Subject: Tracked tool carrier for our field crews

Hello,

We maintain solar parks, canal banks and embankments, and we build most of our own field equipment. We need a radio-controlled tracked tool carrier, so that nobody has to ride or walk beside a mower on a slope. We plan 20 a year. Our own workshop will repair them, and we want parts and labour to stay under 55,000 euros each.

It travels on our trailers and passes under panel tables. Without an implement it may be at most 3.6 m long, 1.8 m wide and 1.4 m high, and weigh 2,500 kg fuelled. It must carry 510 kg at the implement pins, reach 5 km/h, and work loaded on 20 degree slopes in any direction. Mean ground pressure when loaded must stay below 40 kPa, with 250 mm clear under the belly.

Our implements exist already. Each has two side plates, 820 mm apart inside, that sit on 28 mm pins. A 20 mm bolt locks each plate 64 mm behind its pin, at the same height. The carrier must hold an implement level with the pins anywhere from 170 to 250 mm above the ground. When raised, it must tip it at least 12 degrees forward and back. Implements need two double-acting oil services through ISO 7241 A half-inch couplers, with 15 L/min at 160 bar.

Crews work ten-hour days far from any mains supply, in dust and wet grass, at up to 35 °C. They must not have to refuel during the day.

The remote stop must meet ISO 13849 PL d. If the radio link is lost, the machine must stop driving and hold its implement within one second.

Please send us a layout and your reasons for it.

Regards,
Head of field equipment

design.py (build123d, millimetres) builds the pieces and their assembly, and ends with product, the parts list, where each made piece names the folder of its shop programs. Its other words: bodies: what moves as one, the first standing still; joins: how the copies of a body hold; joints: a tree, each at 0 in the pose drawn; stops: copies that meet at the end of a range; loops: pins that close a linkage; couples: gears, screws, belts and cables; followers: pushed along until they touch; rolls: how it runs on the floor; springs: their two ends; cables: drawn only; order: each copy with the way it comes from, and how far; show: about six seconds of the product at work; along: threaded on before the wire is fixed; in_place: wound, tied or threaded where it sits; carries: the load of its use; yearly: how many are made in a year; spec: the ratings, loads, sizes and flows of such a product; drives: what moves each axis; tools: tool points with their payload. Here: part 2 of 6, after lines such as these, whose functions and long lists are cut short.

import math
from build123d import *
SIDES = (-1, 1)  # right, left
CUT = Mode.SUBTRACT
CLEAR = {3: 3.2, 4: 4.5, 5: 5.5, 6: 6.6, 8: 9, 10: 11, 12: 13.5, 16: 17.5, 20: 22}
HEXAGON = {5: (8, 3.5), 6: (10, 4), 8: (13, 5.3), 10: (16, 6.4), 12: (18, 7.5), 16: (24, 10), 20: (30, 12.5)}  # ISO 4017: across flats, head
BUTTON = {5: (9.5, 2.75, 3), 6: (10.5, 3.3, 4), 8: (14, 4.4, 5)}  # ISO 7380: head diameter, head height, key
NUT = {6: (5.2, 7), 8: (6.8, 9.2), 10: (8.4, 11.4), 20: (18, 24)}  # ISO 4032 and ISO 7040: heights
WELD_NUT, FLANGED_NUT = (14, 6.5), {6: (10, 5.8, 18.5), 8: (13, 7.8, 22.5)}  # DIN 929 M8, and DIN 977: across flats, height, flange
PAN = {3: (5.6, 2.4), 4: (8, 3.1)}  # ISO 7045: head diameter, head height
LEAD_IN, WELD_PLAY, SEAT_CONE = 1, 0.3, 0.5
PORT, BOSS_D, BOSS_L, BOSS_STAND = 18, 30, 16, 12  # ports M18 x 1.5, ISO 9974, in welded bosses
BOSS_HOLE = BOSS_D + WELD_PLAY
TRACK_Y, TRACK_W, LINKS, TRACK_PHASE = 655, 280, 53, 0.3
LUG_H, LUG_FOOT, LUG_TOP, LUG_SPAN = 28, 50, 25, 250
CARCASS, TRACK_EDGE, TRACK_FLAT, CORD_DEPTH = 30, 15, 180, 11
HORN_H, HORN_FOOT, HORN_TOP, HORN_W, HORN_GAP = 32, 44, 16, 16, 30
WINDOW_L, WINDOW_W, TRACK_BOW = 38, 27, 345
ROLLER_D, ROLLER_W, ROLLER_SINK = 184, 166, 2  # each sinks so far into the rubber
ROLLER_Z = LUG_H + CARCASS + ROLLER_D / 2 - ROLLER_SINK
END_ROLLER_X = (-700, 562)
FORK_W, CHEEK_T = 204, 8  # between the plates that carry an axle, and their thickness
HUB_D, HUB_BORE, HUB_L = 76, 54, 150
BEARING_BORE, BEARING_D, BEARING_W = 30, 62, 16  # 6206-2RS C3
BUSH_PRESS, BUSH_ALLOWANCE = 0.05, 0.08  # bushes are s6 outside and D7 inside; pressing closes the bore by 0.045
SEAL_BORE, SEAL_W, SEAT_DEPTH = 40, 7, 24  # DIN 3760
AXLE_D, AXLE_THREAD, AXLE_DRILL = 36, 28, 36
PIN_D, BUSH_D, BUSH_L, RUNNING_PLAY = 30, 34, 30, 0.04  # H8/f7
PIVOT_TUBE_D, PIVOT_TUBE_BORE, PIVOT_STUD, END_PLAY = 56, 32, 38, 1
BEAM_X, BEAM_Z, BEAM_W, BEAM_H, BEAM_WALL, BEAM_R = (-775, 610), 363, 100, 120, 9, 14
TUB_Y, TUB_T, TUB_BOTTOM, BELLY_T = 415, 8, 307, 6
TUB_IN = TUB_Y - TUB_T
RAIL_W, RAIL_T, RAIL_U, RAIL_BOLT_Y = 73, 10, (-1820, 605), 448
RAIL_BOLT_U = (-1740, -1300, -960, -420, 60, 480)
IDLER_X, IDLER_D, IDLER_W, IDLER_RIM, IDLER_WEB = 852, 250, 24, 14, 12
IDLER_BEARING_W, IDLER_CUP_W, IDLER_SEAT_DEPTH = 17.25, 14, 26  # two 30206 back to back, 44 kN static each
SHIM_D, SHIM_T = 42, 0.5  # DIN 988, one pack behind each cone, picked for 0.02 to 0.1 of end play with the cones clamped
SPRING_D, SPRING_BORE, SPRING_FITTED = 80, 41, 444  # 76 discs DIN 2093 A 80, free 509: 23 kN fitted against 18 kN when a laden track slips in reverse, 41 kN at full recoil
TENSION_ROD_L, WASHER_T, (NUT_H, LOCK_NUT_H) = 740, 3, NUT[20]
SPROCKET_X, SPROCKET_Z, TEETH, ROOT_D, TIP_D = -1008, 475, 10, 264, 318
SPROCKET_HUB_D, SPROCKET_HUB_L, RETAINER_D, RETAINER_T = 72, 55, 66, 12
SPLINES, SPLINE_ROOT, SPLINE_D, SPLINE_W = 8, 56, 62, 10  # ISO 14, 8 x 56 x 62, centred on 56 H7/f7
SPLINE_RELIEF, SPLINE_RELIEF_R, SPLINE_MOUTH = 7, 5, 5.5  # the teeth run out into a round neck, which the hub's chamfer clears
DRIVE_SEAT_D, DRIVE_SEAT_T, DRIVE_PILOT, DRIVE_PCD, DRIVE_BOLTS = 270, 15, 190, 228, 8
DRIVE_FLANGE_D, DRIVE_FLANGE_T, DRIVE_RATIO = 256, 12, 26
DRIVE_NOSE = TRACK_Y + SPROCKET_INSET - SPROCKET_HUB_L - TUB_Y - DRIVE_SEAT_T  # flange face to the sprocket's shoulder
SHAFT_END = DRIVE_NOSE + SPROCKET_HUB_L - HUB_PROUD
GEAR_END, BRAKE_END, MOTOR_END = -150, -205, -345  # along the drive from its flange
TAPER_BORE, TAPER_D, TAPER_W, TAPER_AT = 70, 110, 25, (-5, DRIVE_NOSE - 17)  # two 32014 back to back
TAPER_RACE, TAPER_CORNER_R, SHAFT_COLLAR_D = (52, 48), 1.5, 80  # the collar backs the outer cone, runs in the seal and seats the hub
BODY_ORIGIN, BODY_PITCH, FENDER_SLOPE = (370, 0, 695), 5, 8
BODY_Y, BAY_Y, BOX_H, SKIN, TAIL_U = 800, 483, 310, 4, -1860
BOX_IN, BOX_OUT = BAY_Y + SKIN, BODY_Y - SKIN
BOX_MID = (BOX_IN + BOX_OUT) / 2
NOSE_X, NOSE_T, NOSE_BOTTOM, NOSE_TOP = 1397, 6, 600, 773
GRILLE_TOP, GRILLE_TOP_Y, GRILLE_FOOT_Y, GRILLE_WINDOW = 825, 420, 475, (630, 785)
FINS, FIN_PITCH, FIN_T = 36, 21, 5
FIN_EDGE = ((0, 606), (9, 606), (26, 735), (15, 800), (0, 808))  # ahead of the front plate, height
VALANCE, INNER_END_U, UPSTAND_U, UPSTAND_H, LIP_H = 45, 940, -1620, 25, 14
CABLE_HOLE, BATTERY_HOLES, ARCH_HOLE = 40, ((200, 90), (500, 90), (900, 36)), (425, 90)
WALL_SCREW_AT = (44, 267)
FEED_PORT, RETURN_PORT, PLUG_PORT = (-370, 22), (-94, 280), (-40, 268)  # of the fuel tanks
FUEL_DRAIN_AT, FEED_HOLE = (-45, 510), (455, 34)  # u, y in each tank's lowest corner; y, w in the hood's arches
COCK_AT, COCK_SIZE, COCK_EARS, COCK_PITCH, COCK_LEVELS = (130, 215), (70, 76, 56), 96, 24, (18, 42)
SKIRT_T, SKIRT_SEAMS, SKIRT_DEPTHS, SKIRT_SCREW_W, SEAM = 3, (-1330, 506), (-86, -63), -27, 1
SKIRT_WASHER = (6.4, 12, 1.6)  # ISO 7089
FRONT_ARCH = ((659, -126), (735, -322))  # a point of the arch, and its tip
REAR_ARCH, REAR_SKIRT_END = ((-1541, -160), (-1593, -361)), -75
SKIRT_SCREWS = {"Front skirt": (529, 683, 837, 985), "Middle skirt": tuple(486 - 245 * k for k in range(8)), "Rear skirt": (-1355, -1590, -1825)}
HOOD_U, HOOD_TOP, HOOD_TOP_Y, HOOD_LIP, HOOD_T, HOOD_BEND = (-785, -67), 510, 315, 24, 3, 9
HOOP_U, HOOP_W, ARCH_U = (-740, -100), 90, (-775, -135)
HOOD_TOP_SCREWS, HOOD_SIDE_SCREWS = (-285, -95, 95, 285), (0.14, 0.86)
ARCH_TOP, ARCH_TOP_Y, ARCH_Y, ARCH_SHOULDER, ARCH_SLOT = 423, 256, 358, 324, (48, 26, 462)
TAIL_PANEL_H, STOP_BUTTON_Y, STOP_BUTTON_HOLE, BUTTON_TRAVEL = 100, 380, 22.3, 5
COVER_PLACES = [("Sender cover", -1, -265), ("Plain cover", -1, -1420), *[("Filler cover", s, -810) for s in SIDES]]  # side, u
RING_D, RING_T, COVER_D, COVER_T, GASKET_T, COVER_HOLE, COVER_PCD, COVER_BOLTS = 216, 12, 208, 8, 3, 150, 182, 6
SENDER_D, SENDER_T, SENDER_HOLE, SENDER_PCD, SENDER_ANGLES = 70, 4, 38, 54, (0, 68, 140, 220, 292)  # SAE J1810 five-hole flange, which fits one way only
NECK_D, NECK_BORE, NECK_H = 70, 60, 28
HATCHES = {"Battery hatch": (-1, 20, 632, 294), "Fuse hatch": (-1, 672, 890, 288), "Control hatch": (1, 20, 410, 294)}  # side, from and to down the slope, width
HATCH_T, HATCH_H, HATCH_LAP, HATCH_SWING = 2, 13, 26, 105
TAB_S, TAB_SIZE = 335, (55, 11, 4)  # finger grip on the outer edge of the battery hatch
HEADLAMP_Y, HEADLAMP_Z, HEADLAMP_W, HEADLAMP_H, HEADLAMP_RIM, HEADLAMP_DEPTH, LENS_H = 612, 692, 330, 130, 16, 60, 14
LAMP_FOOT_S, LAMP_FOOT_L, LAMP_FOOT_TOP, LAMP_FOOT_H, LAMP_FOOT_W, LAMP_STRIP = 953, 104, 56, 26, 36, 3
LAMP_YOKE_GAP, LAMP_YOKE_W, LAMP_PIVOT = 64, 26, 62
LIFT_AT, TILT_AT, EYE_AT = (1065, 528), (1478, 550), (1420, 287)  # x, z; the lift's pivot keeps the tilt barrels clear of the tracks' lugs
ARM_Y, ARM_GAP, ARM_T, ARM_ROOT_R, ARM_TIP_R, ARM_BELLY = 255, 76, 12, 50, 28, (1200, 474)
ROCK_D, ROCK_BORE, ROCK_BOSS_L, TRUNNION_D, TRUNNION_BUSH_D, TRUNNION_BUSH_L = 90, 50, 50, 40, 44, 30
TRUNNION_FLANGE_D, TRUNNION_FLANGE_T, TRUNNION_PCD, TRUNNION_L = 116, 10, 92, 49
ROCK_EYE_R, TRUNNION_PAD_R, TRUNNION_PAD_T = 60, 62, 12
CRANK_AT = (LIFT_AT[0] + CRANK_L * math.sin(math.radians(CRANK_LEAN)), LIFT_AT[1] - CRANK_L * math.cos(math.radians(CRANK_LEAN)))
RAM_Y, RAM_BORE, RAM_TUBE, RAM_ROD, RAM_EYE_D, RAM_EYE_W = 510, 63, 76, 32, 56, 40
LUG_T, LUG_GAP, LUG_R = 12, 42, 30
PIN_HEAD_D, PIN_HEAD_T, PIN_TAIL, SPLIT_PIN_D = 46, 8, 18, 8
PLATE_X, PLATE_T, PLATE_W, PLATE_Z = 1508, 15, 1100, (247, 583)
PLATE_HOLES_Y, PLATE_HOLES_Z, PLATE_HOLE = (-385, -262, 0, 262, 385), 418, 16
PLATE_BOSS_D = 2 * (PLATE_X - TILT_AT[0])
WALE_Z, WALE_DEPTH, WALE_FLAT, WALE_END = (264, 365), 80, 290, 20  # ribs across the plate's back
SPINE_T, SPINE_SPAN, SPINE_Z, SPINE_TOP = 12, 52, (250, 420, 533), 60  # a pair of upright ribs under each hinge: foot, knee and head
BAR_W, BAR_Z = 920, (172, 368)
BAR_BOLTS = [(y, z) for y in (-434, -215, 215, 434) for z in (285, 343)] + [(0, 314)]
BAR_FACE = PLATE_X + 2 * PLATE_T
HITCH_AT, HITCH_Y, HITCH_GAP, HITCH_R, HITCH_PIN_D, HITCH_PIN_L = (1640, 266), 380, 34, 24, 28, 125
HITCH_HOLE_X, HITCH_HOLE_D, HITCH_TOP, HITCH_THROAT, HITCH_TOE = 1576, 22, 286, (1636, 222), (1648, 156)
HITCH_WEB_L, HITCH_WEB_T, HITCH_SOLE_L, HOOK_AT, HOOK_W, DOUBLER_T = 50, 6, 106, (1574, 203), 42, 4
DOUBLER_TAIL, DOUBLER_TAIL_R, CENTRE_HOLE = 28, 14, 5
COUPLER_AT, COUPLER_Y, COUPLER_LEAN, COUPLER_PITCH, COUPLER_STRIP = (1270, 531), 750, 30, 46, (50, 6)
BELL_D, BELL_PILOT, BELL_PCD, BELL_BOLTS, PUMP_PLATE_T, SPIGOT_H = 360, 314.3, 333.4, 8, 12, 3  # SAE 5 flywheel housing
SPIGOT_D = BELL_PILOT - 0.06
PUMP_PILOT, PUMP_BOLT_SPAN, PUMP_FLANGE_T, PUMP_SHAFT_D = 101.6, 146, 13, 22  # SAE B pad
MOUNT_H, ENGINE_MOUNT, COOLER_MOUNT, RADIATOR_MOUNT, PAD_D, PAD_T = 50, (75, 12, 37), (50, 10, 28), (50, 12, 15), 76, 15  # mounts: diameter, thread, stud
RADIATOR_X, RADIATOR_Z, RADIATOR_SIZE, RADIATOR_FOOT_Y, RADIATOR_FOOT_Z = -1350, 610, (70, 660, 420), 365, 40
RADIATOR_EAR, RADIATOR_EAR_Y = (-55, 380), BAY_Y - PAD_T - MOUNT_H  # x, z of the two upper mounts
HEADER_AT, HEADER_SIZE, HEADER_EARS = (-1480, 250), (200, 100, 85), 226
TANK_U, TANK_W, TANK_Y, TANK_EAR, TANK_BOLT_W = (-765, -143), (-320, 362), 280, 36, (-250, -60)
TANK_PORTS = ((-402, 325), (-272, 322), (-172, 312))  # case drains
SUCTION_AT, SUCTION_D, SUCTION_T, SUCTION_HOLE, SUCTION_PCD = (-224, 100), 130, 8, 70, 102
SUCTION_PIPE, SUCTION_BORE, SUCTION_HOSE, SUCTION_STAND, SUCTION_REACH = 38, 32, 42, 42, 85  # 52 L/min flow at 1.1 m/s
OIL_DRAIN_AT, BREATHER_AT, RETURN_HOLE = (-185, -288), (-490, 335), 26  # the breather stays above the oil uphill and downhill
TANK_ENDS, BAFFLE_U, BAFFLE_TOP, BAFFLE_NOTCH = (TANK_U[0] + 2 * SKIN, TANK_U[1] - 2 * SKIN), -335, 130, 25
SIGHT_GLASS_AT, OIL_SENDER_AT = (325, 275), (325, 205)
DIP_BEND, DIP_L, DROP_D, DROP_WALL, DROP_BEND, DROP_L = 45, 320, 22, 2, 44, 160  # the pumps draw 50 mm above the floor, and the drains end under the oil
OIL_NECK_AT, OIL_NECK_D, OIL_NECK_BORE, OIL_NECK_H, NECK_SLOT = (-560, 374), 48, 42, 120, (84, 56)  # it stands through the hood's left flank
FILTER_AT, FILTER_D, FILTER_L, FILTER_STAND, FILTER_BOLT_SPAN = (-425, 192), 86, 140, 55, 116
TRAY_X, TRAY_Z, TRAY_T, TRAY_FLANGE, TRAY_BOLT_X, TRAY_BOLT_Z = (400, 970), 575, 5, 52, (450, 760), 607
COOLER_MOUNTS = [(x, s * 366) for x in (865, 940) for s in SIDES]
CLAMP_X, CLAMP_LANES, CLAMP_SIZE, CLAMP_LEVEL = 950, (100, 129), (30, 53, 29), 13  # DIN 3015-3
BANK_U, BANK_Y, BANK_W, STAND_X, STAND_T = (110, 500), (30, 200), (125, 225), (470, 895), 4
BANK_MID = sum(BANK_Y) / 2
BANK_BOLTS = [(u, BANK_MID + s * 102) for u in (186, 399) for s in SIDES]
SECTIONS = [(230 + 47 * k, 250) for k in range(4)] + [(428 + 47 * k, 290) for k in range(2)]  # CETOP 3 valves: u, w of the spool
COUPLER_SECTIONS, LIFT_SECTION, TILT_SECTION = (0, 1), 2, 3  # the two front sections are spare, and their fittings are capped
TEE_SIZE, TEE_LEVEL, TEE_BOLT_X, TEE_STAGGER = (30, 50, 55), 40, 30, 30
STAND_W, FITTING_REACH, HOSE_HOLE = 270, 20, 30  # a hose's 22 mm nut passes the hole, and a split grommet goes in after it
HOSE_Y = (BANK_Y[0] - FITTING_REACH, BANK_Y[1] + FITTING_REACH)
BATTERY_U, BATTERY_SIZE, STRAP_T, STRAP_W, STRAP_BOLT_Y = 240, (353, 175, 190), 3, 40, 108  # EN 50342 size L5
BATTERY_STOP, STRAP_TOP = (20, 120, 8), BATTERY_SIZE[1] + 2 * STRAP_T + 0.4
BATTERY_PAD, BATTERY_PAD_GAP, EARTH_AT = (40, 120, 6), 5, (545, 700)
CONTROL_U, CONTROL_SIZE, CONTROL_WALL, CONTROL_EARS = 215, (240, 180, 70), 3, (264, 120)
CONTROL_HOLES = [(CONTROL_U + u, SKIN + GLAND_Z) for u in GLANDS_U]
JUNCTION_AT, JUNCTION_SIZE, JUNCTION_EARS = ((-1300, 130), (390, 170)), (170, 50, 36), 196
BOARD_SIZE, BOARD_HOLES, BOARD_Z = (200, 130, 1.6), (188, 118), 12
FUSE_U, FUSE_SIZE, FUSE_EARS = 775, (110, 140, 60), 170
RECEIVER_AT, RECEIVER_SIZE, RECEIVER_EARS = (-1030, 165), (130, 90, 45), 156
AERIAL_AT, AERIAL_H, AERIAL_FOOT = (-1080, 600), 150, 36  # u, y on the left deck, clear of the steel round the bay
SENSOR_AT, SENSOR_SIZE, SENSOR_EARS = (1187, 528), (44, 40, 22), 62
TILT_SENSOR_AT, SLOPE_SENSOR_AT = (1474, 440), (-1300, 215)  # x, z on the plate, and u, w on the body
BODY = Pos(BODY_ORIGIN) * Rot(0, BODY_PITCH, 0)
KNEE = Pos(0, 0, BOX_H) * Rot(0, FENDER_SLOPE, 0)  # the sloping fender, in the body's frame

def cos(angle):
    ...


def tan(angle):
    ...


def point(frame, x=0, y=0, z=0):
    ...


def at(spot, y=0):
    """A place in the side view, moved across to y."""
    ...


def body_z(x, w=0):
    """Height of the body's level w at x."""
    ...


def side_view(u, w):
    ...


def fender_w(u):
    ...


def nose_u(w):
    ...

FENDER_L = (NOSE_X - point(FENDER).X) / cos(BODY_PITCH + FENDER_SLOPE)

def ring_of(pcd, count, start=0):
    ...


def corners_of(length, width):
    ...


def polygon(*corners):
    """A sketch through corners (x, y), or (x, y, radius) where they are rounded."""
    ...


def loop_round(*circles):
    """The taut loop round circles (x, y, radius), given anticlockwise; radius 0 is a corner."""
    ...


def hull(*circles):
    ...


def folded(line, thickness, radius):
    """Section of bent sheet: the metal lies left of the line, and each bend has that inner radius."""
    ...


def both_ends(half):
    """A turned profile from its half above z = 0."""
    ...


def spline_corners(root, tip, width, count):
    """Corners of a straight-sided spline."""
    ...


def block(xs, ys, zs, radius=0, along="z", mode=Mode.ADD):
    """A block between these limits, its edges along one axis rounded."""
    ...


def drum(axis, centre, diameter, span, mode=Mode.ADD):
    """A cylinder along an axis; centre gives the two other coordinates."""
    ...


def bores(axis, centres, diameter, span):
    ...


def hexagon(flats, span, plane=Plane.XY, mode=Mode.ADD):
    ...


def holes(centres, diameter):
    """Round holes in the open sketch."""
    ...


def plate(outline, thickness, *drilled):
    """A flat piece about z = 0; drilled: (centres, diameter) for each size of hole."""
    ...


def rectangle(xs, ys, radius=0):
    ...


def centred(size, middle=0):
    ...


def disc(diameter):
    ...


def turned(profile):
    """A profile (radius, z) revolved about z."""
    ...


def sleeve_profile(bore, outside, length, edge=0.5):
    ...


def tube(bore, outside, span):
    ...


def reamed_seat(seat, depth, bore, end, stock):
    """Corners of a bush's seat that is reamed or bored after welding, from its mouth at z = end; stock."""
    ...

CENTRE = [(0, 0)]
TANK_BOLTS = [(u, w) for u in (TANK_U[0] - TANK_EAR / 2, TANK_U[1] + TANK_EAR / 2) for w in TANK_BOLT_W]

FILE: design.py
def make_sprocket_retainer():
    return plate(disc(RETAINER_D), RETAINER_T, (CENTRE, CLEAR[16]))


# Body


def make_outer_wall():
    nose_top = point(KNEE, FENDER_L)
    outline = polygon((TAIL_U, -VALANCE), (nose_u(0) - VALANCE + 8, -VALANCE), (nose_u(0), 0), (nose_top.X, nose_top.Z), (0, BOX_H), (TAIL_U, BOX_H))
    return plate(outline, SKIN, ([(u, SKIRT_SCREW_W) for row in SKIRT_SCREWS.values() for u in row], CLEAR[6]))


def inner_wall(units, *drilled):
    """The wall toward the bay; it stands above the deck behind the hood and along the fender. units: the middle and the ears' span of each that it carries."""
    outline = polygon((TAIL_U, SKIN), (INNER_END_U, SKIN), (INNER_END_U, fender_w(INNER_END_U) + LIP_H), (0, BOX_H + LIP_H), (HOOD_U[1] + 15, BOX_H + LIP_H),
                      (HOOD_U[1] + 15, BOX_H), (HOOD_U[0] - 10, BOX_H), (HOOD_U[0] - 10, BOX_H + UPSTAND_H), (UPSTAND_U, BOX_H + UPSTAND_H), (UPSTAND_U, BOX_H), (TAIL_U, BOX_H))
    mount = point(BODY.inverse(), RADIATOR_X + RADIATOR_EAR[0], 0, RADIATOR_Z + RADIATOR_EAR[1])
    ears = [(u, w) for (middle, w), span in units for u in centred(span, middle)]
    return plate(outline, SKIN, ([FEED_PORT, RETURN_PORT], BOSS_HOLE), ([(mount.X, mount.Z)], CLEAR[12]), (ears, CLEAR[6]), *drilled)


def make_right_inner_wall():
    return inner_wall([(HEADER_AT, HEADER_EARS), (COCK_AT, COCK_EARS)], (BATTERY_HOLES, CABLE_HOLE))


def make_left_inner_wall():
    units = [(RECEIVER_AT, RECEIVER_EARS), (SLOPE_SENSOR_AT, SENSOR_EARS), *[(spot, JUNCTION_EARS) for spot in JUNCTION_AT]]
    return inner_wall(units, (CONTROL_HOLES, CABLE_HOLE), ([PLUG_PORT], BOSS_HOLE), ([WALL_SCREW_AT], CLEAR[6]))


STRAP_BOLTS = [(BATTERY_U, BOX_MID + s * STRAP_BOLT_Y) for s in SIDES]
CONTROL_BOLTS = [(CONTROL_U + u, BOX_MID + y) for u, y in corners_of(*CONTROL_EARS)]
FUSE_BOLTS = [(FUSE_U, y) for y in centred(FUSE_EARS, BOX_MID)]


def make_box_floor():  # one hole pattern serves both sides, and the spare holes drain
    outline = rectangle((TAIL_U, nose_u(SKIN)), (TUB_Y, BOX_OUT))
    return plate(outline, SKIN, ([(u, RAIL_BOLT_Y) for u in RAIL_BOLT_U], 12), ([*STRAP_BOLTS, EARTH_AT], CLEAR[8]), (CONTROL_BOLTS + FUSE_BOLTS, CLEAR[6]),
                 ([FUEL_DRAIN_AT], BOSS_HOLE))


def make_box_bulkhead():
    return plate(rectangle(centred(BOX_OUT - BOX_IN), (SKIN, BOX_H - SKIN)), SKIN)


def deck(side):
    nose = point(KNEE, FENDER_L)
    with BuildPart() as piece:
        with BuildSketch(Plane.XZ):
            add(folded([(nose.X, nose.Z), (0, BOX_H), (TAIL_U, BOX_H)], SKIN, 5))
        extrude(amount=(BOX_OUT - BOX_IN) / 2, both=True)
        with BuildSketch(Plane(KNEE)):
            for where, start, end, width in HATCHES.values():
                if where == side:
                    add(rectangle((start + HATCH_LAP, end - HATCH_LAP), centred(width - 2 * HATCH_LAP), 12))
        extrude(amount=-SKIN, mode=CUT)
        bores("z", [(u, 0) for _, where, u in COVER_PLACES if where == side], COVER_HOLE, (BOX_H - SKIN, BOX_H))
        if side > 0:
            bores("z", [(AERIAL_AT[0], AERIAL_AT[1] - BOX_MID)], CLEAR[8], (BOX_H - SKIN, BOX_H))
    return piece.part


def make_right_deck():
    return deck(-1)


def make_left_deck():
    return deck(1)


def headlamp_outline(inset=0):
    """The inboard end, toward -x, is pointed."""
    x, y = HEADLAMP_W / 2 - inset, HEADLAMP_H / 2 - inset
    return polygon((x, -y, 8), (x, y, 8), (-x + 22, y, 12), (-x, 0, 30), (-x + 22, -y, 12))


HEADLAMP_SCREWS = [(s * (HEADLAMP_W / 2 - HEADLAMP_RIM / 2 + 1), 0) for s in SIDES]


def make_front_plate():
    half = [(BODY_Y, NOSE_BOTTOM), (BODY_Y, NOSE_TOP), (GRILLE_FOOT_Y, NOSE_TOP), (GRILLE_TOP_Y, GRILLE_TOP)]
    window = headlamp_outline(HEADLAMP_RIM)
    with BuildPart() as front:
        with BuildSketch():
            add(polygon(*half, *[(-y, z) for y, z in half[::-1]]))
            add(rectangle(centred((FINS - 1) * FIN_PITCH + FIN_T + SEAM), GRILLE_WINDOW), mode=CUT)
            with Locations(*[Pos(s * HEADLAMP_Y, HEADLAMP_Z) * Rot(0, 0, 90 - 90 * s) for s in SIDES]):
                add(window, mode=CUT)
                holes(HEADLAMP_SCREWS, 4)
        extrude(amount=NOSE_T / 2, both=True)
    return front.part


def make_grille_fin():
    low, high = GRILLE_WINDOW[0] + 0.2, GRILLE_WINDOW[1] - 0.2  # a tongue locates it in the window
    return plate(polygon(*FIN_EDGE, (0, high), (-2 * NOSE_T, high), (-2 * NOSE_T, low), (0, low)), FIN_T)


def make_tail_panel():
    with BuildPart() as panel:
        with BuildSketch():
            add(rectangle(centred(2 * BAY_Y), (SKIN, TAIL_PANEL_H)))
            with Locations((0, TAIL_PANEL_H / 2)), GridLocations(40, 0, 16, 1):
                SlotOverall(60, 24, rotation=90, mode=CUT)
            holes([(STOP_BUTTON_Y, TAIL_PANEL_H / 2)], STOP_BUTTON_HOLE)
        extrude(amount=SKIN / 2, both=True)
    return panel.part


def arched_skirt(name, seam, depth, arch, *corners):
    with BuildPart() as skirt:
        with BuildSketch():
            with BuildLine():
                ThreePointArc((seam, depth), *arch)
                Polyline(arch[1], *corners, (seam, 0), (seam, depth))
            make_face()
            fillet(vertices().sort_by(Axis.Y)[0], SKIRT_T)
            holes([(u, SKIRT_SCREW_W) for u in SKIRT_SCREWS[name]], CLEAR[6])
        extrude(amount=SKIRT_T / 2, both=True)
    return skirt.part


def make_front_skirt():
    return arched_skirt("Front skirt", SKIRT_SEAMS[1] + SEAM, SKIRT_DEPTHS[1], FRONT_ARCH, (nose_u(0), -10), (nose_u(0), 0))


def make_rear_skirt():
    return arched_skirt("Rear skirt", SKIRT_SEAMS[0] - SEAM, SKIRT_DEPTHS[0], REAR_ARCH, (TAIL_U, REAR_SKIRT_END), (TAIL_U, 0))


def make_middle_skirt():
    outline = polygon(*zip(SKIRT_SEAMS, SKIRT_DEPTHS), (SKIRT_SEAMS[1], 0), (SKIRT_SEAMS[0], 0))
    return plate(outline, SKIRT_T, ([(u, SKIRT_SCREW_W) for u in SKIRT_SCREWS["Middle skirt"]], CLEAR[6]))


HOOD_HALF = [(BOX_IN, BOX_H), (BOX_IN, BOX_H + HOOD_LIP), (HOOD_TOP_Y, HOOD_TOP - HOOD_T)]
HOOD_LINE = [*HOOD_HALF, *[(-y, w) for y, w in HOOD_HALF[::-1]]]  # where hood and hoops meet


def on_flank(side, share):
    """A place that share of the way up the inside of the hood's flank, z pointing out."""
    (ay, aw), (by, bw) = HOOD_HALF[1:]
    lean = math.degrees(math.atan2(bw - aw, ay - by))
    return Pos(0, side * (ay + (by - ay) * share), aw + (bw - aw) * share) * Rot(-side * lean, 0, 0)


def hood_screws():
    """The screws of one hoop, on its outer face, z pointing out."""
    return [Pos(0, y, HOOD_TOP - HOOD_T) for y in HOOD_TOP_SCREWS] + [on_flank(s, share) for s in SIDES for share in HOOD_SIDE_SCREWS]


def make_hood():
    with BuildPart() as hood:
        with BuildSketch(Plane.YZ.offset(HOOD_U[0])):
            add(folded(HOOD_LINE[::-1], HOOD_T, HOOD_BEND - 2))
        extrude(amount=HOOD_U[1] - HOOD_U[0])
        with Locations(*[Pos(u, 0, 0) * screw for u in HOOP_U for screw in hood_screws()]):
            Cylinder(CLEAR[8] / 2, 4 * HOOD_T, mode=CUT)
        with BuildSketch(Plane(Pos(OIL_NECK_AT[0], 0, 0) * on_flank(1, (BOX_IN - OIL_NECK_AT[1]) / (BOX_IN - HOOD_TOP_Y)))):  # for the oil neck
            SlotOverall(*NECK_SLOT, rotation=90)
        extrude(amount=2 * HOOD_T, both=True, mode=CUT)
    return hood.part


def make_hood_hoop():
    with BuildPart() as hoop:
        with BuildSketch(Plane.YZ):
            add(folded(HOOD_LINE, SKIN, HOOD_BEND - SKIN))
        extrude(amount=HOOP_W / 2, both=True)
        with Locations(*hood_screws()):
            Cylinder(CLEAR[8] / 2, 4 * SKIN, mode=CUT)
    return hoop.part


ARCH_HOLES = [(s * ARCH_HOLE[0], ARCH_HOLE[1]) for s in SIDES]
FEED_HOLES = [(s * FEED_HOLE[0], FEED_HOLE[1]) for s in SIDES]


def make_hood_arch():
    (ay, aw), (by, bw) = HOOD_HALF[1:]
    lean = math.degrees(math.atan2(bw - aw, ay - by))
    half = [(ARCH_TOP_Y, ARCH_TOP, 10), (ARCH_Y, ARCH_SHOULDER, 10), (ARCH_Y, SKIN), (BAY_Y, SKIN),
            (BAY_Y, aw - SKIN * tan((90 - lean) / 2), 8), (by - SKIN * tan(lean / 2), bw - SKIN, 8)]
    with BuildPart() as arch:
        with BuildSketch():
            add(polygon(*half, *[(-y, *more) for y, *more in half[::-1]]))
            with Locations((0, ARCH_SLOT[2])):
                SlotOverall(*ARCH_SLOT[:2], mode=CUT)
            holes(ARCH_HOLES, CABLE_HOLE)
            holes(FEED_HOLES, HOSE_HOLE)
        extrude(amount=SKIN / 2, both=True)
    return arch.part


COVER_CIRCLE = ring_of(COVER_PCD, COVER_BOLTS, 30)
SENDER_CIRCLE = [ring_of(SENDER_PCD, 1, angle)[0] for angle in SENDER_ANGLES]


def make_cover_ring():
    return plate(disc(RING_D), RING_T, (CENTRE, COVER_HOLE), (COVER_CIRCLE, 8))


def make_cover_gasket():
    return plate(disc(COVER_D), GASKET_T, (CENTRE, COVER_HOLE), (COVER_CIRCLE, CLEAR[8]))


def make_plain_cover():
    return plate(disc(COVER_D), COVER_T, (COVER_CIRCLE, CLEAR[8]))


def make_sender_cover():
    return plate(disc(COVER_D), COVER_T, (COVER_CIRCLE, CLEAR[8]), (CENTRE, SENDER_HOLE), (SENDER_CIRCLE, 5))


def make_sender_gasket():
    return plate(disc(SENDER_D), GASKET_T, (CENTRE, SENDER_HOLE), (SENDER_CIRCLE, CLEAR[5]))


def make_filler_cover():
    return plate(disc(COVER_D), COVER_T, (COVER_CIRCLE, CLEAR[8]), (CENTRE, NECK_BORE))


def make_filler_neck():  # threaded M60 x 2 for the cap
    return tube(NECK_BORE, NECK_D, (0, NECK_H))


def hatch(name):
    """A shallow pan: four edges folded down, with open corners."""
    _, start, end, width = HATCHES[name]
    length, corner = end - start, 3 * HATCH_T
    with BuildPart() as pan:
        for plane, across, along in ((Plane.XZ, length, width), (Plane.YZ, width, length)):
            with BuildSketch(plane):
                add(folded([(across / 2, 0), (across / 2, HATCH_H), (-across / 2, HATCH_H), (-across / 2, 0)], HATCH_T, HATCH_T))
            extrude(amount=along / 2 - corner, both=True)
    return pan.part


def make_battery_hatch():
    return hatch("Battery hatch")


def make_fuse_hatch():
    return hatch("Fuse hatch")


def make_control_hatch():
    return hatch("Control hatch")


def make_hatch_tab():
    return plate(rectangle(centred(TAB_SIZE[0]), centred(TAB_SIZE[1]), 1), TAB_SIZE[2])


def hat(length, top, height, width, thickness, drilled, diameter):
    """A strip bent to a top hat across y, standing on z = 0."""
    half = [(length / 2, 0), (top / 2 - thickness, 0), (top / 2 - thickness, height - thickness)]
    with BuildPart() as strip:
        with BuildSketch(Plane.YZ):
            add(folded([(-y, z) for y, z in half] + half[::-1], thickness, thickness))
        extrude(amount=width / 2, both=True)
        bores("z", drilled, diameter, (0, height))
    return strip.part


def make_lamp_foot():
    return hat(LAMP_FOOT_L, LAMP_FOOT_TOP, LAMP_FOOT_H, LAMP_FOOT_W, LAMP_STRIP, CENTRE, CLEAR[6])


def make_lamp_yoke():
    half, top = LAMP_YOKE_GAP / 2 + LAMP_STRIP, LAMP_PIVOT + LAMP_YOKE_W / 2
    with BuildPart() as yoke:
        with BuildSketch(Plane.YZ):
            add(folded([(-half, top), (-half, 0), (half, 0), (half, top)], LAMP_STRIP, LAMP_STRIP))
        extrude(amount=LAMP_YOKE_W / 2, both=True)
        fillet(yoke.edges().filter_by(Axis.Y).group_by(Axis.Z)[-1], LAMP_YOKE_W / 2 - 1)
        bores("y", [(0, LAMP_PIVOT)], CLEAR[6], centred(2 * half))
        bores("z", CENTRE, CLEAR[6], (0, LAMP_STRIP))
    return yoke.part


def make_battery_strap():
    return hat(2 * STRAP_BOLT_Y + 22, STRAP_TOP, BATTERY_SIZE[2] + BATTERY_PAD_GAP + STRAP_T, STRAP_W, STRAP_T, [(0, s * STRAP_BOLT_Y) for s in SIDES], CLEAR[8])


def make_battery_pad():
    return plate(rectangle(centred(BATTERY_PAD[0]), centred(BATTERY_PAD[1]), 3), BATTERY_PAD[2])


def make_battery_stop():
    return plate(rectangle(centred(BATTERY_STOP[0]), centred(BATTERY_STOP[1]), 3), BATTERY_STOP[2])


COUPLER_FACE = at(COUPLER_AT) * Rot(0, 180 - COUPLER_LEAN, 0)  # z points the way the couplers do


def make_coupler_bracket():
    width, thickness = COUPLER_STRIP
    low, high = point(COUPLER_FACE, COUPLER_PITCH + 2), point(COUPLER_FACE, -COUPLER_PITCH - 22)
    with BuildPart() as bracket:
        with BuildSketch(Plane.XZ):
            add(folded([(low.X, low.Z), (high.X, high.Z), (high.X, body_z(high.X))], thickness, 8))
        extrude(amount=width / 2, both=True)
        with Locations(*[COUPLER_FACE * Pos(x, 0, 0) for x in centred(COUPLER_PITCH)]):
            Cylinder(24.5 / 2, 4 * thickness, mode=CUT)
    return bracket.part


# Equipment bay


def hose_x(section, z):
    """Where the hoses that hang from a valve section pass the height z."""
    x, level = side_view(SECTIONS[section][0], 0)
    return x + (z - level) * tan(BODY_PITCH)


TRAY_HOLES = [(hose_x(LIFT_SECTION, TRAY_Z), y) for y in HOSE_Y]
TEE_SPOTS = [(hose_x(TILT_SECTION, TRAY_Z + TEE_SIZE[2]) + ahead, y) for y, ahead in zip(HOSE_Y, (0, TEE_STAGGER))]
CLAMPS = [(CLAMP_X, s * sum(CLAMP_LANES) / 2) for s in SIDES]


def make_tray():
    low, top = TRAY_Z - TRAY_T, TRAY_Z + TRAY_FLANGE
    with BuildPart() as tray:
        with BuildSketch(Plane.YZ.offset(TRAY_X[0])):
            add(folded([(-TUB_IN, top), (-TUB_IN, low), (TUB_IN, low), (TUB_IN, top)], TRAY_T, 6))
        extrude(amount=TRAY_X[1] - TRAY_X[0])
        bores("y", [(x, TRAY_BOLT_Z) for x in TRAY_BOLT_X], CLEAR[10], centred(2 * TUB_Y))
        bores("z", COOLER_MOUNTS, CLEAR[10], (low, TRAY_Z))
        bores("z", CLAMPS + [(x + TEE_BOLT_X, y) for x, y in TEE_SPOTS], CLEAR[8], (low, TRAY_Z))
        bores("z", TRAY_HOLES, HOSE_HOLE, (low, TRAY_Z))
    return tray.part


def make_valve_stand():
    rear, front = STAND_X
    with BuildPart() as stand:
        with BuildSketch(Plane.XZ.offset(-BANK_MID)):
            add(folded([(front, TRAY_Z), (front, body_z(front, BANK_W[0])), (rear, body_z(rear, BANK_W[0])), (rear, TRAY_Z)], STAND_T, 5))
        extrude(amount=STAND_W / 2, both=True)
        block(STAND_X, BANK_Y, centred(320, TRAY_Z), 15, "x", CUT)  # for hoses and the cooler's air
        with Locations(*[BODY * Pos(u, y, BANK_W[0]) for u, _ in SECTIONS for y in HOSE_Y]):
            Cylinder(HOSE_HOLE / 2, 4 * STAND_T, mode=CUT)
        with Locations(*[BODY * Pos(u, y, BANK_W[0]) for u, y in BANK_BOLTS]):
            Cylinder(CLEAR[8] / 2, 4 * STAND_T, mode=CUT)
    return stand.part


def make_tank_back():
    (rear, front), (low, high) = TANK_U, TANK_W
    ear = TANK_BOLT_W[1] + TANK_EAR / 2
    outline = polygon((rear - TANK_EAR, low + TANK_EAR), (rear, low), (front, low), (front + TANK_EAR, low + TANK_EAR), (front + TANK_EAR, ear, 5), (front, ear),
                      (front, high), (rear, high), (rear, ear), (rear - TANK_EAR, ear, 5))
    return plate(outline, SKIN, (TANK_BOLTS, CLEAR[10]))


SUCTION_CIRCLE = ring_of(SUCTION_PCD, 4, 45)  # a socket passes the elbow


def make_suction_cover():
    return plate(disc(SUCTION_D), SUCTION_T, (SUCTION_CIRCLE, CLEAR[8]), (CENTRE, SUCTION_BORE))


def make_suction_ring():  # the tank's wall closes its threads
    return plate(disc(SUCTION_D), RING_T, (SUCTION_CIRCLE, 8), (CENTRE, SUCTION_HOLE))


def filter_flange(thickness, bolt_hole):
    return plate(rectangle(centred(FILTER_BOLT_SPAN + 24), centred(50), 8), thickness, (ring_of(FILTER_BOLT_SPAN, 2), bolt_hole), (CENTRE, RETURN_HOLE))

def make_filter_pad():  # the tank's wall closes its threads
    return filter_flange(PAD_T, 8)


def make_filter_gasket():
    return filter_flange(GASKET_T, CLEAR[8])


def make_suction_gasket():
    return plate(disc(SUCTION_D), GASKET_T, (SUCTION_CIRCLE, CLEAR[8]), (CENTRE, SUCTION_HOLE))


def make_tank_shell():
    back, (low, high) = TUB_IN - SKIN, TANK_W
    with BuildPart() as shell:
        with BuildSketch(Plane.YZ.offset(TANK_U[0])):
            add(folded([(back, high), (TANK_Y, high), (TANK_Y, low), (back, low)], SKIN, 5))
        extrude(amount=TANK_U[1] - TANK_U[0])
        face = (TANK_Y, TANK_Y + SKIN)
        bores("y", [*TANK_PORTS, OIL_DRAIN_AT], BOSS_HOLE, face)
        bores("y", [FILTER_AT], RETURN_HOLE, face)
        bores("y", [SUCTION_AT], SUCTION_BORE, face)
        bores("z", [OIL_NECK_AT], OIL_NECK_BORE, (high - SKIN, high))
        bores("z", [BREATHER_AT], BOSS_HOLE, (high - SKIN, high))
    return shell.part


def make_port_boss():
    return tube(PORT, BOSS_D, (-BOSS_L, 0))


def tank_end(*drilled):
    low, high = TANK_W[0] + SKIN, TANK_W[1] - SKIN
    return plate(polygon((TANK_Y + SKIN, low, 5.5), (TUB_IN - SKIN, low), (TUB_IN - SKIN, high), (TANK_Y + SKIN, high, 5.5)), SKIN, *drilled)


def make_tank_end():
    return tank_end()


def make_tank_rear_end():  # it faces the open rear bay
    return tank_end(([SIGHT_GLASS_AT, OIL_SENDER_AT], BOSS_HOLE))


def make_tank_baffle():  # between the return and the dip pipe; its cut corners let the tank drain
    near, far, low = TANK_Y + SKIN, TUB_IN - SKIN, TANK_W[0] + SKIN
    return plate(polygon((near + BAFFLE_NOTCH, low), (far - BAFFLE_NOTCH, low), (far, low + BAFFLE_NOTCH), (far, BAFFLE_TOP), (near, BAFFLE_TOP), (near, low + BAFFLE_NOTCH)), SKIN)


def down_pipe(outside, bore, run, radius, drop):
    """From a wall at y = 0 straight out by run, then round and down to drop."""
    with BuildPart() as pipe:
        with BuildLine(Plane.YZ) as path:
            if run:
                Line((0, 0), (run, 0))
            RadiusArc((run, 0), (run + radius, -radius), radius)
            if drop > radius:
                Line((run + radius, -radius), (run + radius, -drop))
        with BuildSketch(Plane.XZ):
            Circle(outside / 2)
            Circle(bore / 2, mode=CUT)
        sweep(path=path.wire())
    return pipe.part


def make_drop_pipe():
    return down_pipe(DROP_D, DROP_D - 2 * DROP_WALL, DROP_BEND, DROP_BEND, DROP_L)


def make_dip_elbow():
    return down_pipe(SUCTION_PIPE, SUCTION_BORE, 0, DIP_BEND, DIP_BEND)


def make_dip_pipe():
    return tube(SUCTION_BORE, SUCTION_PIPE, (-DIP_L, 0))


BELL_CIRCLE = ring_of(BELL_PCD, BELL_BOLTS, 22.5)


def make_pump_plate(blank=False):  # its spigot centres the pump's pilot bore in the flywheel housing
    with BuildPart() as piece:
        add(plate(disc(BELL_D + 10), PUMP_PLATE_T + SPIGOT_H, (BELL_CIRCLE, CLEAR[10]), (CENTRE, PUMP_PILOT), (ring_of(PUMP_BOLT_SPAN, 2), 12)))
        if not blank:
            add(tube(SPIGOT_D, 2 * BELL_D, ((PUMP_PLATE_T - SPIGOT_H) / 2, PUMP_PLATE_T)), mode=CUT)
    return piece.part


BOARD_SCREWS = corners_of(*BOARD_HOLES) + [(0, y) for y in centred(BOARD_HOLES[1])]


def make_control_board():
    with BuildPart() as board:
        with BuildSketch():
            Rectangle(*BOARD_SIZE[:2])
            holes(BOARD_SCREWS, CLEAR[3])
        extrude(amount=BOARD_SIZE[2])
    return board.part


# Lift and implement plate

ROCK_END = TUB_IN - TRUNNION_PAD_T - END_PLAY
ROCK_COLLAR = ROCK_BOSS_L - 15


def make_rock_tube():
    return tube(ROCK_BORE, ROCK_D, centred(2 * (ROCK_END - ROCK_COLLAR)))


def make_rock_boss(stock=0):
    bore, spigot = TRUNNION_BUSH_D - 2, ROCK_BORE / 2 - 0.25
    return turned([(ROCK_D / 2, 0), (ROCK_D / 2, -ROCK_COLLAR), (spigot, -ROCK_COLLAR), (spigot, LEAD_IN - ROCK_BOSS_L), (spigot - LEAD_IN, -ROCK_BOSS_L),
                   (bore / 2, -ROCK_BOSS_L), *reamed_seat(TRUNNION_BUSH_D, TRUNNION_BUSH_L, bore, 0, stock)[::-1]])


def make_trunnion():
    radius, tip = (TRUNNION_D - RUNNING_PLAY) / 2, -TRUNNION_L
    with BuildPart() as trunnion:
        add(turned([(0, tip), (radius - LEAD_IN, tip), (radius, tip + LEAD_IN), (radius, 0), (TRUNNION_FLANGE_D / 2, 0), (TRUNNION_FLANGE_D / 2, TRUNNION_FLANGE_T), (0, TRUNNION_FLANGE_T)]))
        bores("z", ring_of(TRUNNION_PCD, 2), CLEAR[12], (0, TRUNNION_FLANGE_T))
    return trunnion.part


def make_lift_arm():
    outline = hull((*LIFT_AT, ARM_ROOT_R), (*ARM_BELLY, 0), (*TILT_AT, ARM_TIP_R)) + Pos(LIFT_AT) * disc(2 * ROCK_EYE_R)
    return plate(outline, ARM_T, ([LIFT_AT], ROCK_D + WELD_PLAY), ([TILT_AT], PIN_D), ([(x, SENSOR_AT[1]) for x in centred(SENSOR_EARS, SENSOR_AT[0])], 6))


def make_lift_crank():
    return plate(hull((*LIFT_AT, ROCK_EYE_R), (*CRANK_AT, LUG_R)), LUG_T, ([LIFT_AT], ROCK_D + WELD_PLAY), ([CRANK_AT], PIN_D))


def make_implement_plate():
    return plate(rectangle(centred(PLATE_W), PLATE_Z, 6), PLATE_T, (BAR_BOLTS, 16), ([(y, PLATE_HOLES_Z) for y in PLATE_HOLES_Y], PLATE_HOLE - 1))


def make_plate_boss(stock=0):
    end = ARM_GAP / 2 - END_PLAY
    with BuildPart() as boss:
        add(turned(both_ends([(PLATE_BOSS_D / 2, end), *reamed_seat(BUSH_D, BUSH_L, PIVOT_TUBE_BORE, end, stock)])))
        bores("y", CENTRE, 6, (0, PLATE_BOSS_D))  # oil hole
    return boss.part


def make_plate_lug():
    return plate(hull((*EYE_AT, LUG_R), (PLATE_X, EYE_AT[1] - 36, 0), (PLATE_X, EYE_AT[1] + 36, 0)), LUG_T, ([EYE_AT], PIN_D))


SPINE_Y = [y for s in SIDES for y in centred(SPINE_SPAN, s * ARM_Y)]
HALVING = PLATE_X - WALE_DEPTH / 2  # wales and spines are slotted into each other to here


def make_plate_wale():  # two lead the cylinders' push to the spines: 200 MPa when both stall at 62 kN
    end = RAM_Y - RAM_GRIP / 2 - WELD_PLAY
    half = [(PLATE_X, end), (PLATE_X - WALE_END, end), (PLATE_X - WALE_DEPTH, WALE_FLAT)]
    with BuildPart() as wale:
        add(plate(polygon(*half, *[(x, -y) for x, y in half[::-1]]), PLATE_T))
        for y in SPINE_Y:
            block((PLATE_X - WALE_DEPTH, HALVING), centred(SPINE_T + WELD_PLAY, y), centred(PLATE_T), mode=CUT)
    return wale.part


def make_plate_spine():  # its head cradles the hinge's boss; 170 MPa at that stall
    (foot, knee, head), back = SPINE_Z, PLATE_X - WALE_DEPTH
    with BuildPart() as spine:
        with BuildSketch():
            add(polygon((PLATE_X, WALE_Z[0]), (HALVING, WALE_Z[0]), (HALVING, foot), (back, foot), (back, knee), (PLATE_X - SPINE_TOP, head), (PLATE_X, head)))
            for span in ((foot, WALE_Z[0] + (PLATE_T + WELD_PLAY) / 2), centred(PLATE_T + WELD_PLAY, WALE_Z[1])):
                add(rectangle((HALVING, PLATE_X), span), mode=CUT)
            holes([TILT_AT], PLATE_BOSS_D)
            holes([(TILT_SENSOR_AT[0], z) for z in centred(SENSOR_EARS, TILT_SENSOR_AT[1])], 6)
        extrude(amount=SPINE_T / 2, both=True)
    return spine.part


def make_adapter_bar():
    return plate(rectangle(centred(BAR_W), BAR_Z, 3), PLATE_T, (BAR_BOLTS, CLEAR[16]))


def hitch_plate(hooked):
    with BuildPart() as cheek:
        with BuildSketch():
            add(polygon((BAR_FACE, BAR_Z[0]), HITCH_TOE, HITCH_THROAT, (HITCH_AT[0] - 12, HITCH_TOP), (BAR_FACE, HITCH_TOP)))
            with Locations(HITCH_AT):
                Circle(HITCH_R)
            holes([HITCH_AT], HITCH_PIN_D + WELD_PLAY)
            holes([(HITCH_HOLE_X, HITCH_AT[1])], HITCH_HOLE_D)
            if hooked:
                add(hull((*HOOK_AT, HOOK_W / 2), (HITCH_TOE[0] + HOOK_W, HOOK_AT[1], HOOK_W / 2 + 10)), mode=CUT)
        extrude(amount=CHEEK_T / 2, both=True)
    return cheek.part


def make_hitch_cheek():
    return hitch_plate(False)


def make_hitch_hook():
    return hitch_plate(True)


def make_hitch_sole():
    return plate(rectangle(centred(HITCH_SOLE_L), centred(HITCH_GAP)), HITCH_WEB_T)


def make_hitch_web():
    return plate(rectangle(centred(HITCH_GAP), centred(HITCH_WEB_L)), HITCH_WEB_T)


RAM_GRIP, HINGE_GRIP = LUG_GAP + 2 * LUG_T, ARM_GAP + 2 * ARM_T


def split_pin_at(grip):
    return -grip - SPLIT_PIN_D / 2 - 0.5


def headed_pin(grip):
    """The head bears at z = 0; a cross hole lies just beyond the grip."""
    radius, head, length = (PIN_D - RUNNING_PLAY) / 2, PIN_HEAD_D / 2, grip + PIN_TAIL
    with BuildPart() as pin:
        add(turned([(0, -length), (radius - 2, -length), (radius, 2 - length), (radius, 0), (head, 0), (head, PIN_HEAD_T - LEAD_IN), (head - LEAD_IN, PIN_HEAD_T), (0, PIN_HEAD_T)]))
        bores("y", [(0, split_pin_at(grip))], SPLIT_PIN_D, centred(PIN_D))
    return pin.part


def make_cylinder_pin():
    return headed_pin(RAM_GRIP)


def make_hinge_pin():
    return headed_pin(HINGE_GRIP)


def make_hitch_pin(blank=False):
    centre_hole = turned([(0, 0), (CENTRE_HOLE / 2, 0), (CENTRE_HOLE / 2, -0.7 * CENTRE_HOLE), (0, -CENTRE_HOLE)])
    with BuildPart() as pin:
        drum("z", (0, 0), HITCH_PIN_D, (0, HITCH_PIN_L))
        chamfer(pin.edges().filter_by(GeomType.CIRCLE), 2)
        if not blank:
            add(Pos(0, 0, HITCH_PIN_L) * centre_hole, mode=CUT)
    return pin.part


def make_hitch_doubler():
    return plate(hull((0, 0, PIN_HEAD_D / 2), (-DOUBLER_TAIL, 0, DOUBLER_TAIL_R)), DOUBLER_T, (CENTRE, HITCH_PIN_D + WELD_PLAY))


# Bought: tracks, bearings and fasteners


def track_wheels(more=0):
    """The circles that the track's running face lies on, grown by more."""
    rear, front = END_ROLLER_X  # the stiff belt leaves the front roller in a wide bow
    circles = [(rear, ROLLER_Z, ROLLER_D / 2 - ROLLER_SINK), (front, LUG_H + CARCASS + TRACK_BOW, TRACK_BOW), (IDLER_X, BEAM_Z, IDLER_D / 2), (SPROCKET_X, SPROCKET_Z, ROOT_D / 2)]
    return [(x, z, radius + more) for x, z, radius in circles]


def track_links(shift=0):
    """A place on the steel cords for each link: x along the track, y inward."""
    cords = loop_round(*track_wheels(CORD_DEPTH))
    spots = [(k + TRACK_PHASE + shift) / LINKS % 1 for k in range(LINKS)]
    return [Plane(cords.position_at(f), x_dir=cords.tangent_at(f), z_dir=(0, 0, 1)).location for f in spots]


def make_rubber_track():
    outside = CORD_DEPTH - CARCASS
    with BuildPart() as link:
        for level, length, span in ((outside + 4, LUG_FOOT, TRACK_W - 1), (outside - LUG_H, LUG_TOP, LUG_SPAN)):
            with BuildSketch(Plane.XZ.offset(-level)):
                Rectangle(length, span)
        loft(ruled=True)
        with BuildSketch(Plane.XY.offset(HORN_GAP / 2), Plane.XY.offset(-HORN_GAP / 2 - HORN_W)):
            add(polygon((-HORN_FOOT / 2, CORD_DEPTH - 2), (HORN_FOOT / 2, CORD_DEPTH - 2), (HORN_TOP / 2, CORD_DEPTH + HORN_H), (-HORN_TOP / 2, CORD_DEPTH + HORN_H)))
        extrude(amount=HORN_W)
    thin = CARCASS - TRACK_EDGE
    room = Solid.make_loft([Pos(0, 0, z / 2) * loop_round(*track_wheels(more)) for z, more in ((-TRACK_W, thin), (-TRACK_FLAT, 0), (TRACK_FLAT, 0), (TRACK_W, thin))], ruled=True)
    with BuildPart() as track:
        extrude(hull(*track_wheels(CARCASS)), TRACK_W / 2, both=True)
        add(room, mode=CUT)
        with Locations(*track_links(0.5)):
            Box(WINDOW_L, 2 * CARCASS, WINDOW_W, mode=CUT)
        with Locations(*track_links()):
            add(link.part)
    return track.part


def make_bearing_inner_ring():
    with BuildPart() as ring:
        add(tube(BEARING_BORE, SEAL_BORE, (0, BEARING_W)))
        add(tube(SEAL_BORE, HUB_BORE + 1.9, centred(BEARING_W / 2 - 0.1, BEARING_W / 2)))
    return ring.part


def make_bearing_outer_ring():
    with BuildPart() as ring:
        add(turned(sleeve_profile(HUB_BORE - 2, BEARING_D, BEARING_W, LEAD_IN)))
        bores("z", CENTRE, HUB_BORE + 2, centred(BEARING_W / 2, BEARING_W / 2))
    return ring.part


CUP_RACE = [(24, 0), (27.5, IDLER_CUP_W)]


def make_idler_cup():
    return turned([*CUP_RACE, (BEARING_D / 2, IDLER_CUP_W), (BEARING_D / 2, LEAD_IN), (BEARING_D / 2 - LEAD_IN, 0)])


def make_idler_cone():  # with its rollers
    (small, _), (large, _), face, rib = *CUP_RACE, IDLER_BEARING_W - BEARING_W, 23
    rollers = [(small + (large - small) * z / IDLER_CUP_W - 0.03, z) for z in (face, IDLER_CUP_W)]
    return turned([(BEARING_BORE / 2, face), *rollers, (rib, IDLER_CUP_W), (rib, IDLER_BEARING_W), (BEARING_BORE / 2, IDLER_BEARING_W)])


def make_idler_shim():
    return tube(BEARING_BORE + 0.1, SHIM_D, (0, SHIM_T))


def lip_seal(bore, outside, width):
    a, b = bore / 2, outside / 2
    return turned([(a, 1), (a + 2, 1), (a + 3, width - 2), (b - 2, width - 2), (b - 2, 0), (b, 0), (b, width), (a + 1, width), (a, 3)])


def make_hub_seal():
    return lip_seal(SEAL_BORE, BEARING_D, SEAL_W)


def make_pivot_bush():
    return turned(sleeve_profile(PIN_D + BUSH_ALLOWANCE, BUSH_D + BUSH_PRESS, BUSH_L))


def make_trunnion_bush():
    return turned(sleeve_profile(TRUNNION_D + BUSH_ALLOWANCE, TRUNNION_BUSH_D + BUSH_PRESS, TRUNNION_BUSH_L))


def hex_head(flats, height):
    corner = flats / cos(30) / 2
    with BuildPart() as head:
        add(turned([(0, 0), (corner + 0.1, 0), (corner + 0.1, height - flats / 16), (flats / 2 - 0.3, height), (0, height)]))
        hexagon(flats, (0, height), mode=Mode.INTERSECT)
    return head.part


def make_bolt(size, length):
    with BuildPart() as bolt:
        add(hex_head(*HEXAGON[size]))
        drum("z", (0, 0), size, (-length, 0))
    return bolt.part


def make_button_screw(size, length):
    diameter, height, key = BUTTON[size]
    with BuildPart() as screw:
        add(turned([(0, -length), (size / 2, -length), (size / 2, 0), (diameter / 2, 0), (diameter / 2, 0.6 * height, height / 2), (0.7 * key, height), (0, height)]))
        hexagon(key, (height / 3, height), mode=CUT)
    return screw.part


def make_pan_screw(size, length):
    diameter, height = PAN[size]
    with BuildPart() as screw:
        add(turned([(0, -length), (size / 2, -length), (size / 2, 0), (diameter / 2, 0), (diameter / 2, height, height / 2), (0, height)]))
        with Locations(Pos(0, 0, height), Pos(0, 0, height) * Rot(0, 0, 90)):
            Box(size, size / 5, height, mode=CUT)
    return screw.part


def plain_nut(size, flats, height):
    with BuildPart() as nut:
        add(hex_head(flats, height))
        Hole(size / 2)
    return nut.part


def make_nut():
    return plain_nut(20, HEXAGON[20][0], NUT_H)


def make_weld_nut():
    return plain_nut(8, *WELD_NUT)


def make_flanged_weld_nut(size):
    flats, height, flange = FLANGED_NUT[size]
    with BuildPart() as nut:
        add(hex_head(flats, height))
        drum("z", (0, 0), flange, (0, 1))
        Hole(size / 2)
    return nut.part


def make_coupler_nut():
    return plain_nut(24, 32, 7)


def make_lock_nut(size):
    with BuildPart() as nut:
        add(hex_head(HEXAGON[size][0], NUT[size][0]))
        drum("z", (0, 0), HEXAGON[size][0] - size / 10, NUT[size])
        Hole(size / 2)
    return nut.part


def make_sender_washer():
    return tube(5.3, 10, (0, 1))


def make_skirt_washer():
    return tube(*SKIRT_WASHER[:2], (0, SKIRT_WASHER[2]))


def make_washer():
    return tube(21, 37, (0, WASHER_T))


def make_tension_rod():
    with BuildPart() as rod:
        drum("z", (0, 0), 20, (-TENSION_ROD_L, 0))
    return rod.part


def make_recoil_spring():
    return tube(SPRING_BORE, SPRING_D, (0, SPRING_FITTED))


def make_split_pin():
    """Along y through a 30 mm pin, its legs opened."""
    wire, reach = SPLIT_PIN_D - 0.5, PIN_D / 2 + 1
    with BuildPart() as pin:
        drum("y", (0, 0), wire, (-reach, reach + 2))
        drum("z", (0, reach + 7), 15, centred(wire - 2))
        bores("z", [(0, reach + 7)], 8, centred(wire))
        for s in SIDES:
            extrude(polygon((0, 1 - reach), (s * 2.5, 1 - reach), (s * 13, -reach - 8), (s * 11, -reach - 10.5), (0, -reach - 1)), wire / 2 - 1, both=True)
    return pin.part


def make_grease_nipple():
    with BuildPart() as nipple:
        add(turned([(0, -5.5), (3, -5.5), (3, 3), (2, 4), (2, 6), (3.25, 7.5), (2, 10.5), (0, 10.5)]))
        hexagon(7, (0, 3))
    return nipple.part


def rubber_mount(diameter, size, stud):
    with BuildPart() as mount:
        drum("z", (0, 0), diameter, (0, MOUNT_H))
        drum("z", (0, 0), size, (-stud, 0))
        bores("z", CENTRE, size, (MOUNT_H - 1.5 * size, MOUNT_H))
    return mount.part


def make_engine_mount():
    return rubber_mount(*ENGINE_MOUNT)


def make_cooler_mount():
    return rubber_mount(*COOLER_MOUNT)


def make_radiator_mount():
    return rubber_mount(*RADIATOR_MOUNT)


# Bought: travel drive. z points outward from the flange's seat.

MOTOR_PORTS = [(88, y, MOTOR_END + 22) for y in centred(50)]  # A and B, G1/2


def make_gear_housing():
    pilot, nose, cup = (DRIVE_PILOT - 0.1) / 2, DRIVE_NOSE - 5, TAPER_D / 2
    outside = [(pilot - 2, GEAR_END), (pilot - 2, -22), (pilot, -18), (pilot, 0), (DRIVE_FLANGE_D / 2, 0), (DRIVE_FLANGE_D / 2, DRIVE_FLANGE_T), (cup + 20, DRIVE_FLANGE_T, 8), (cup + 11, nose)]
    inside = [(cup, nose), (cup, TAPER_AT[1] - TAPER_W), (cup - 4, TAPER_AT[1] - TAPER_W), (cup - 4, TAPER_AT[0] + TAPER_W),
              (cup, TAPER_AT[0] + TAPER_W), (cup, -15), (80, -15), (80, GEAR_END + 15), (14, GEAR_END + 15), (14, GEAR_END)]
    with BuildPart() as housing:
        add(turned(outside + inside))
        bores("z", ring_of(DRIVE_PCD, DRIVE_BOLTS), CLEAR[12], (0, DRIVE_FLANGE_T))
    return housing.part


def make_output_shaft():
    """With the ring nut that sets its bearings, the carrier and two stages of four planets."""
    (inner, outer), seat, collar, root = TAPER_AT, TAPER_BORE / 2, SHAFT_COLLAR_D / 2, (SPLINE_ROOT - RUNNING_PLAY) / 2
    run_out = DRIVE_NOSE + SPLINE_RELIEF
    with BuildPart() as shaft:
        add(turned([(0, -20), (collar, -20), (collar, inner), (seat, inner), (seat, outer, TAPER_CORNER_R), (collar, outer), (collar, DRIVE_NOSE),
                    (root, DRIVE_NOSE, SPLINE_RELIEF_R), (root, SHAFT_END), (0, SHAFT_END)]))
        extrude(Plane.XY.offset(run_out) * polygon(*spline_corners(SPLINE_ROOT - 1, SPLINE_D - 0.3, SPLINE_W - 0.1, SPLINES)), SHAFT_END - run_out)
        drum("z", (0, 0), 140, (-38, -20))
        for post in ring_of(96, 4):
            drum("z", post, 24, (GEAR_END + 22, -38))
            drum("z", post, 63, (-85, -42))
            drum("z", post, 63, (GEAR_END + 25, -95))
        bores("z", CENTRE, 16, (SHAFT_END - AXLE_THREAD, SHAFT_END))
    return shaft.part
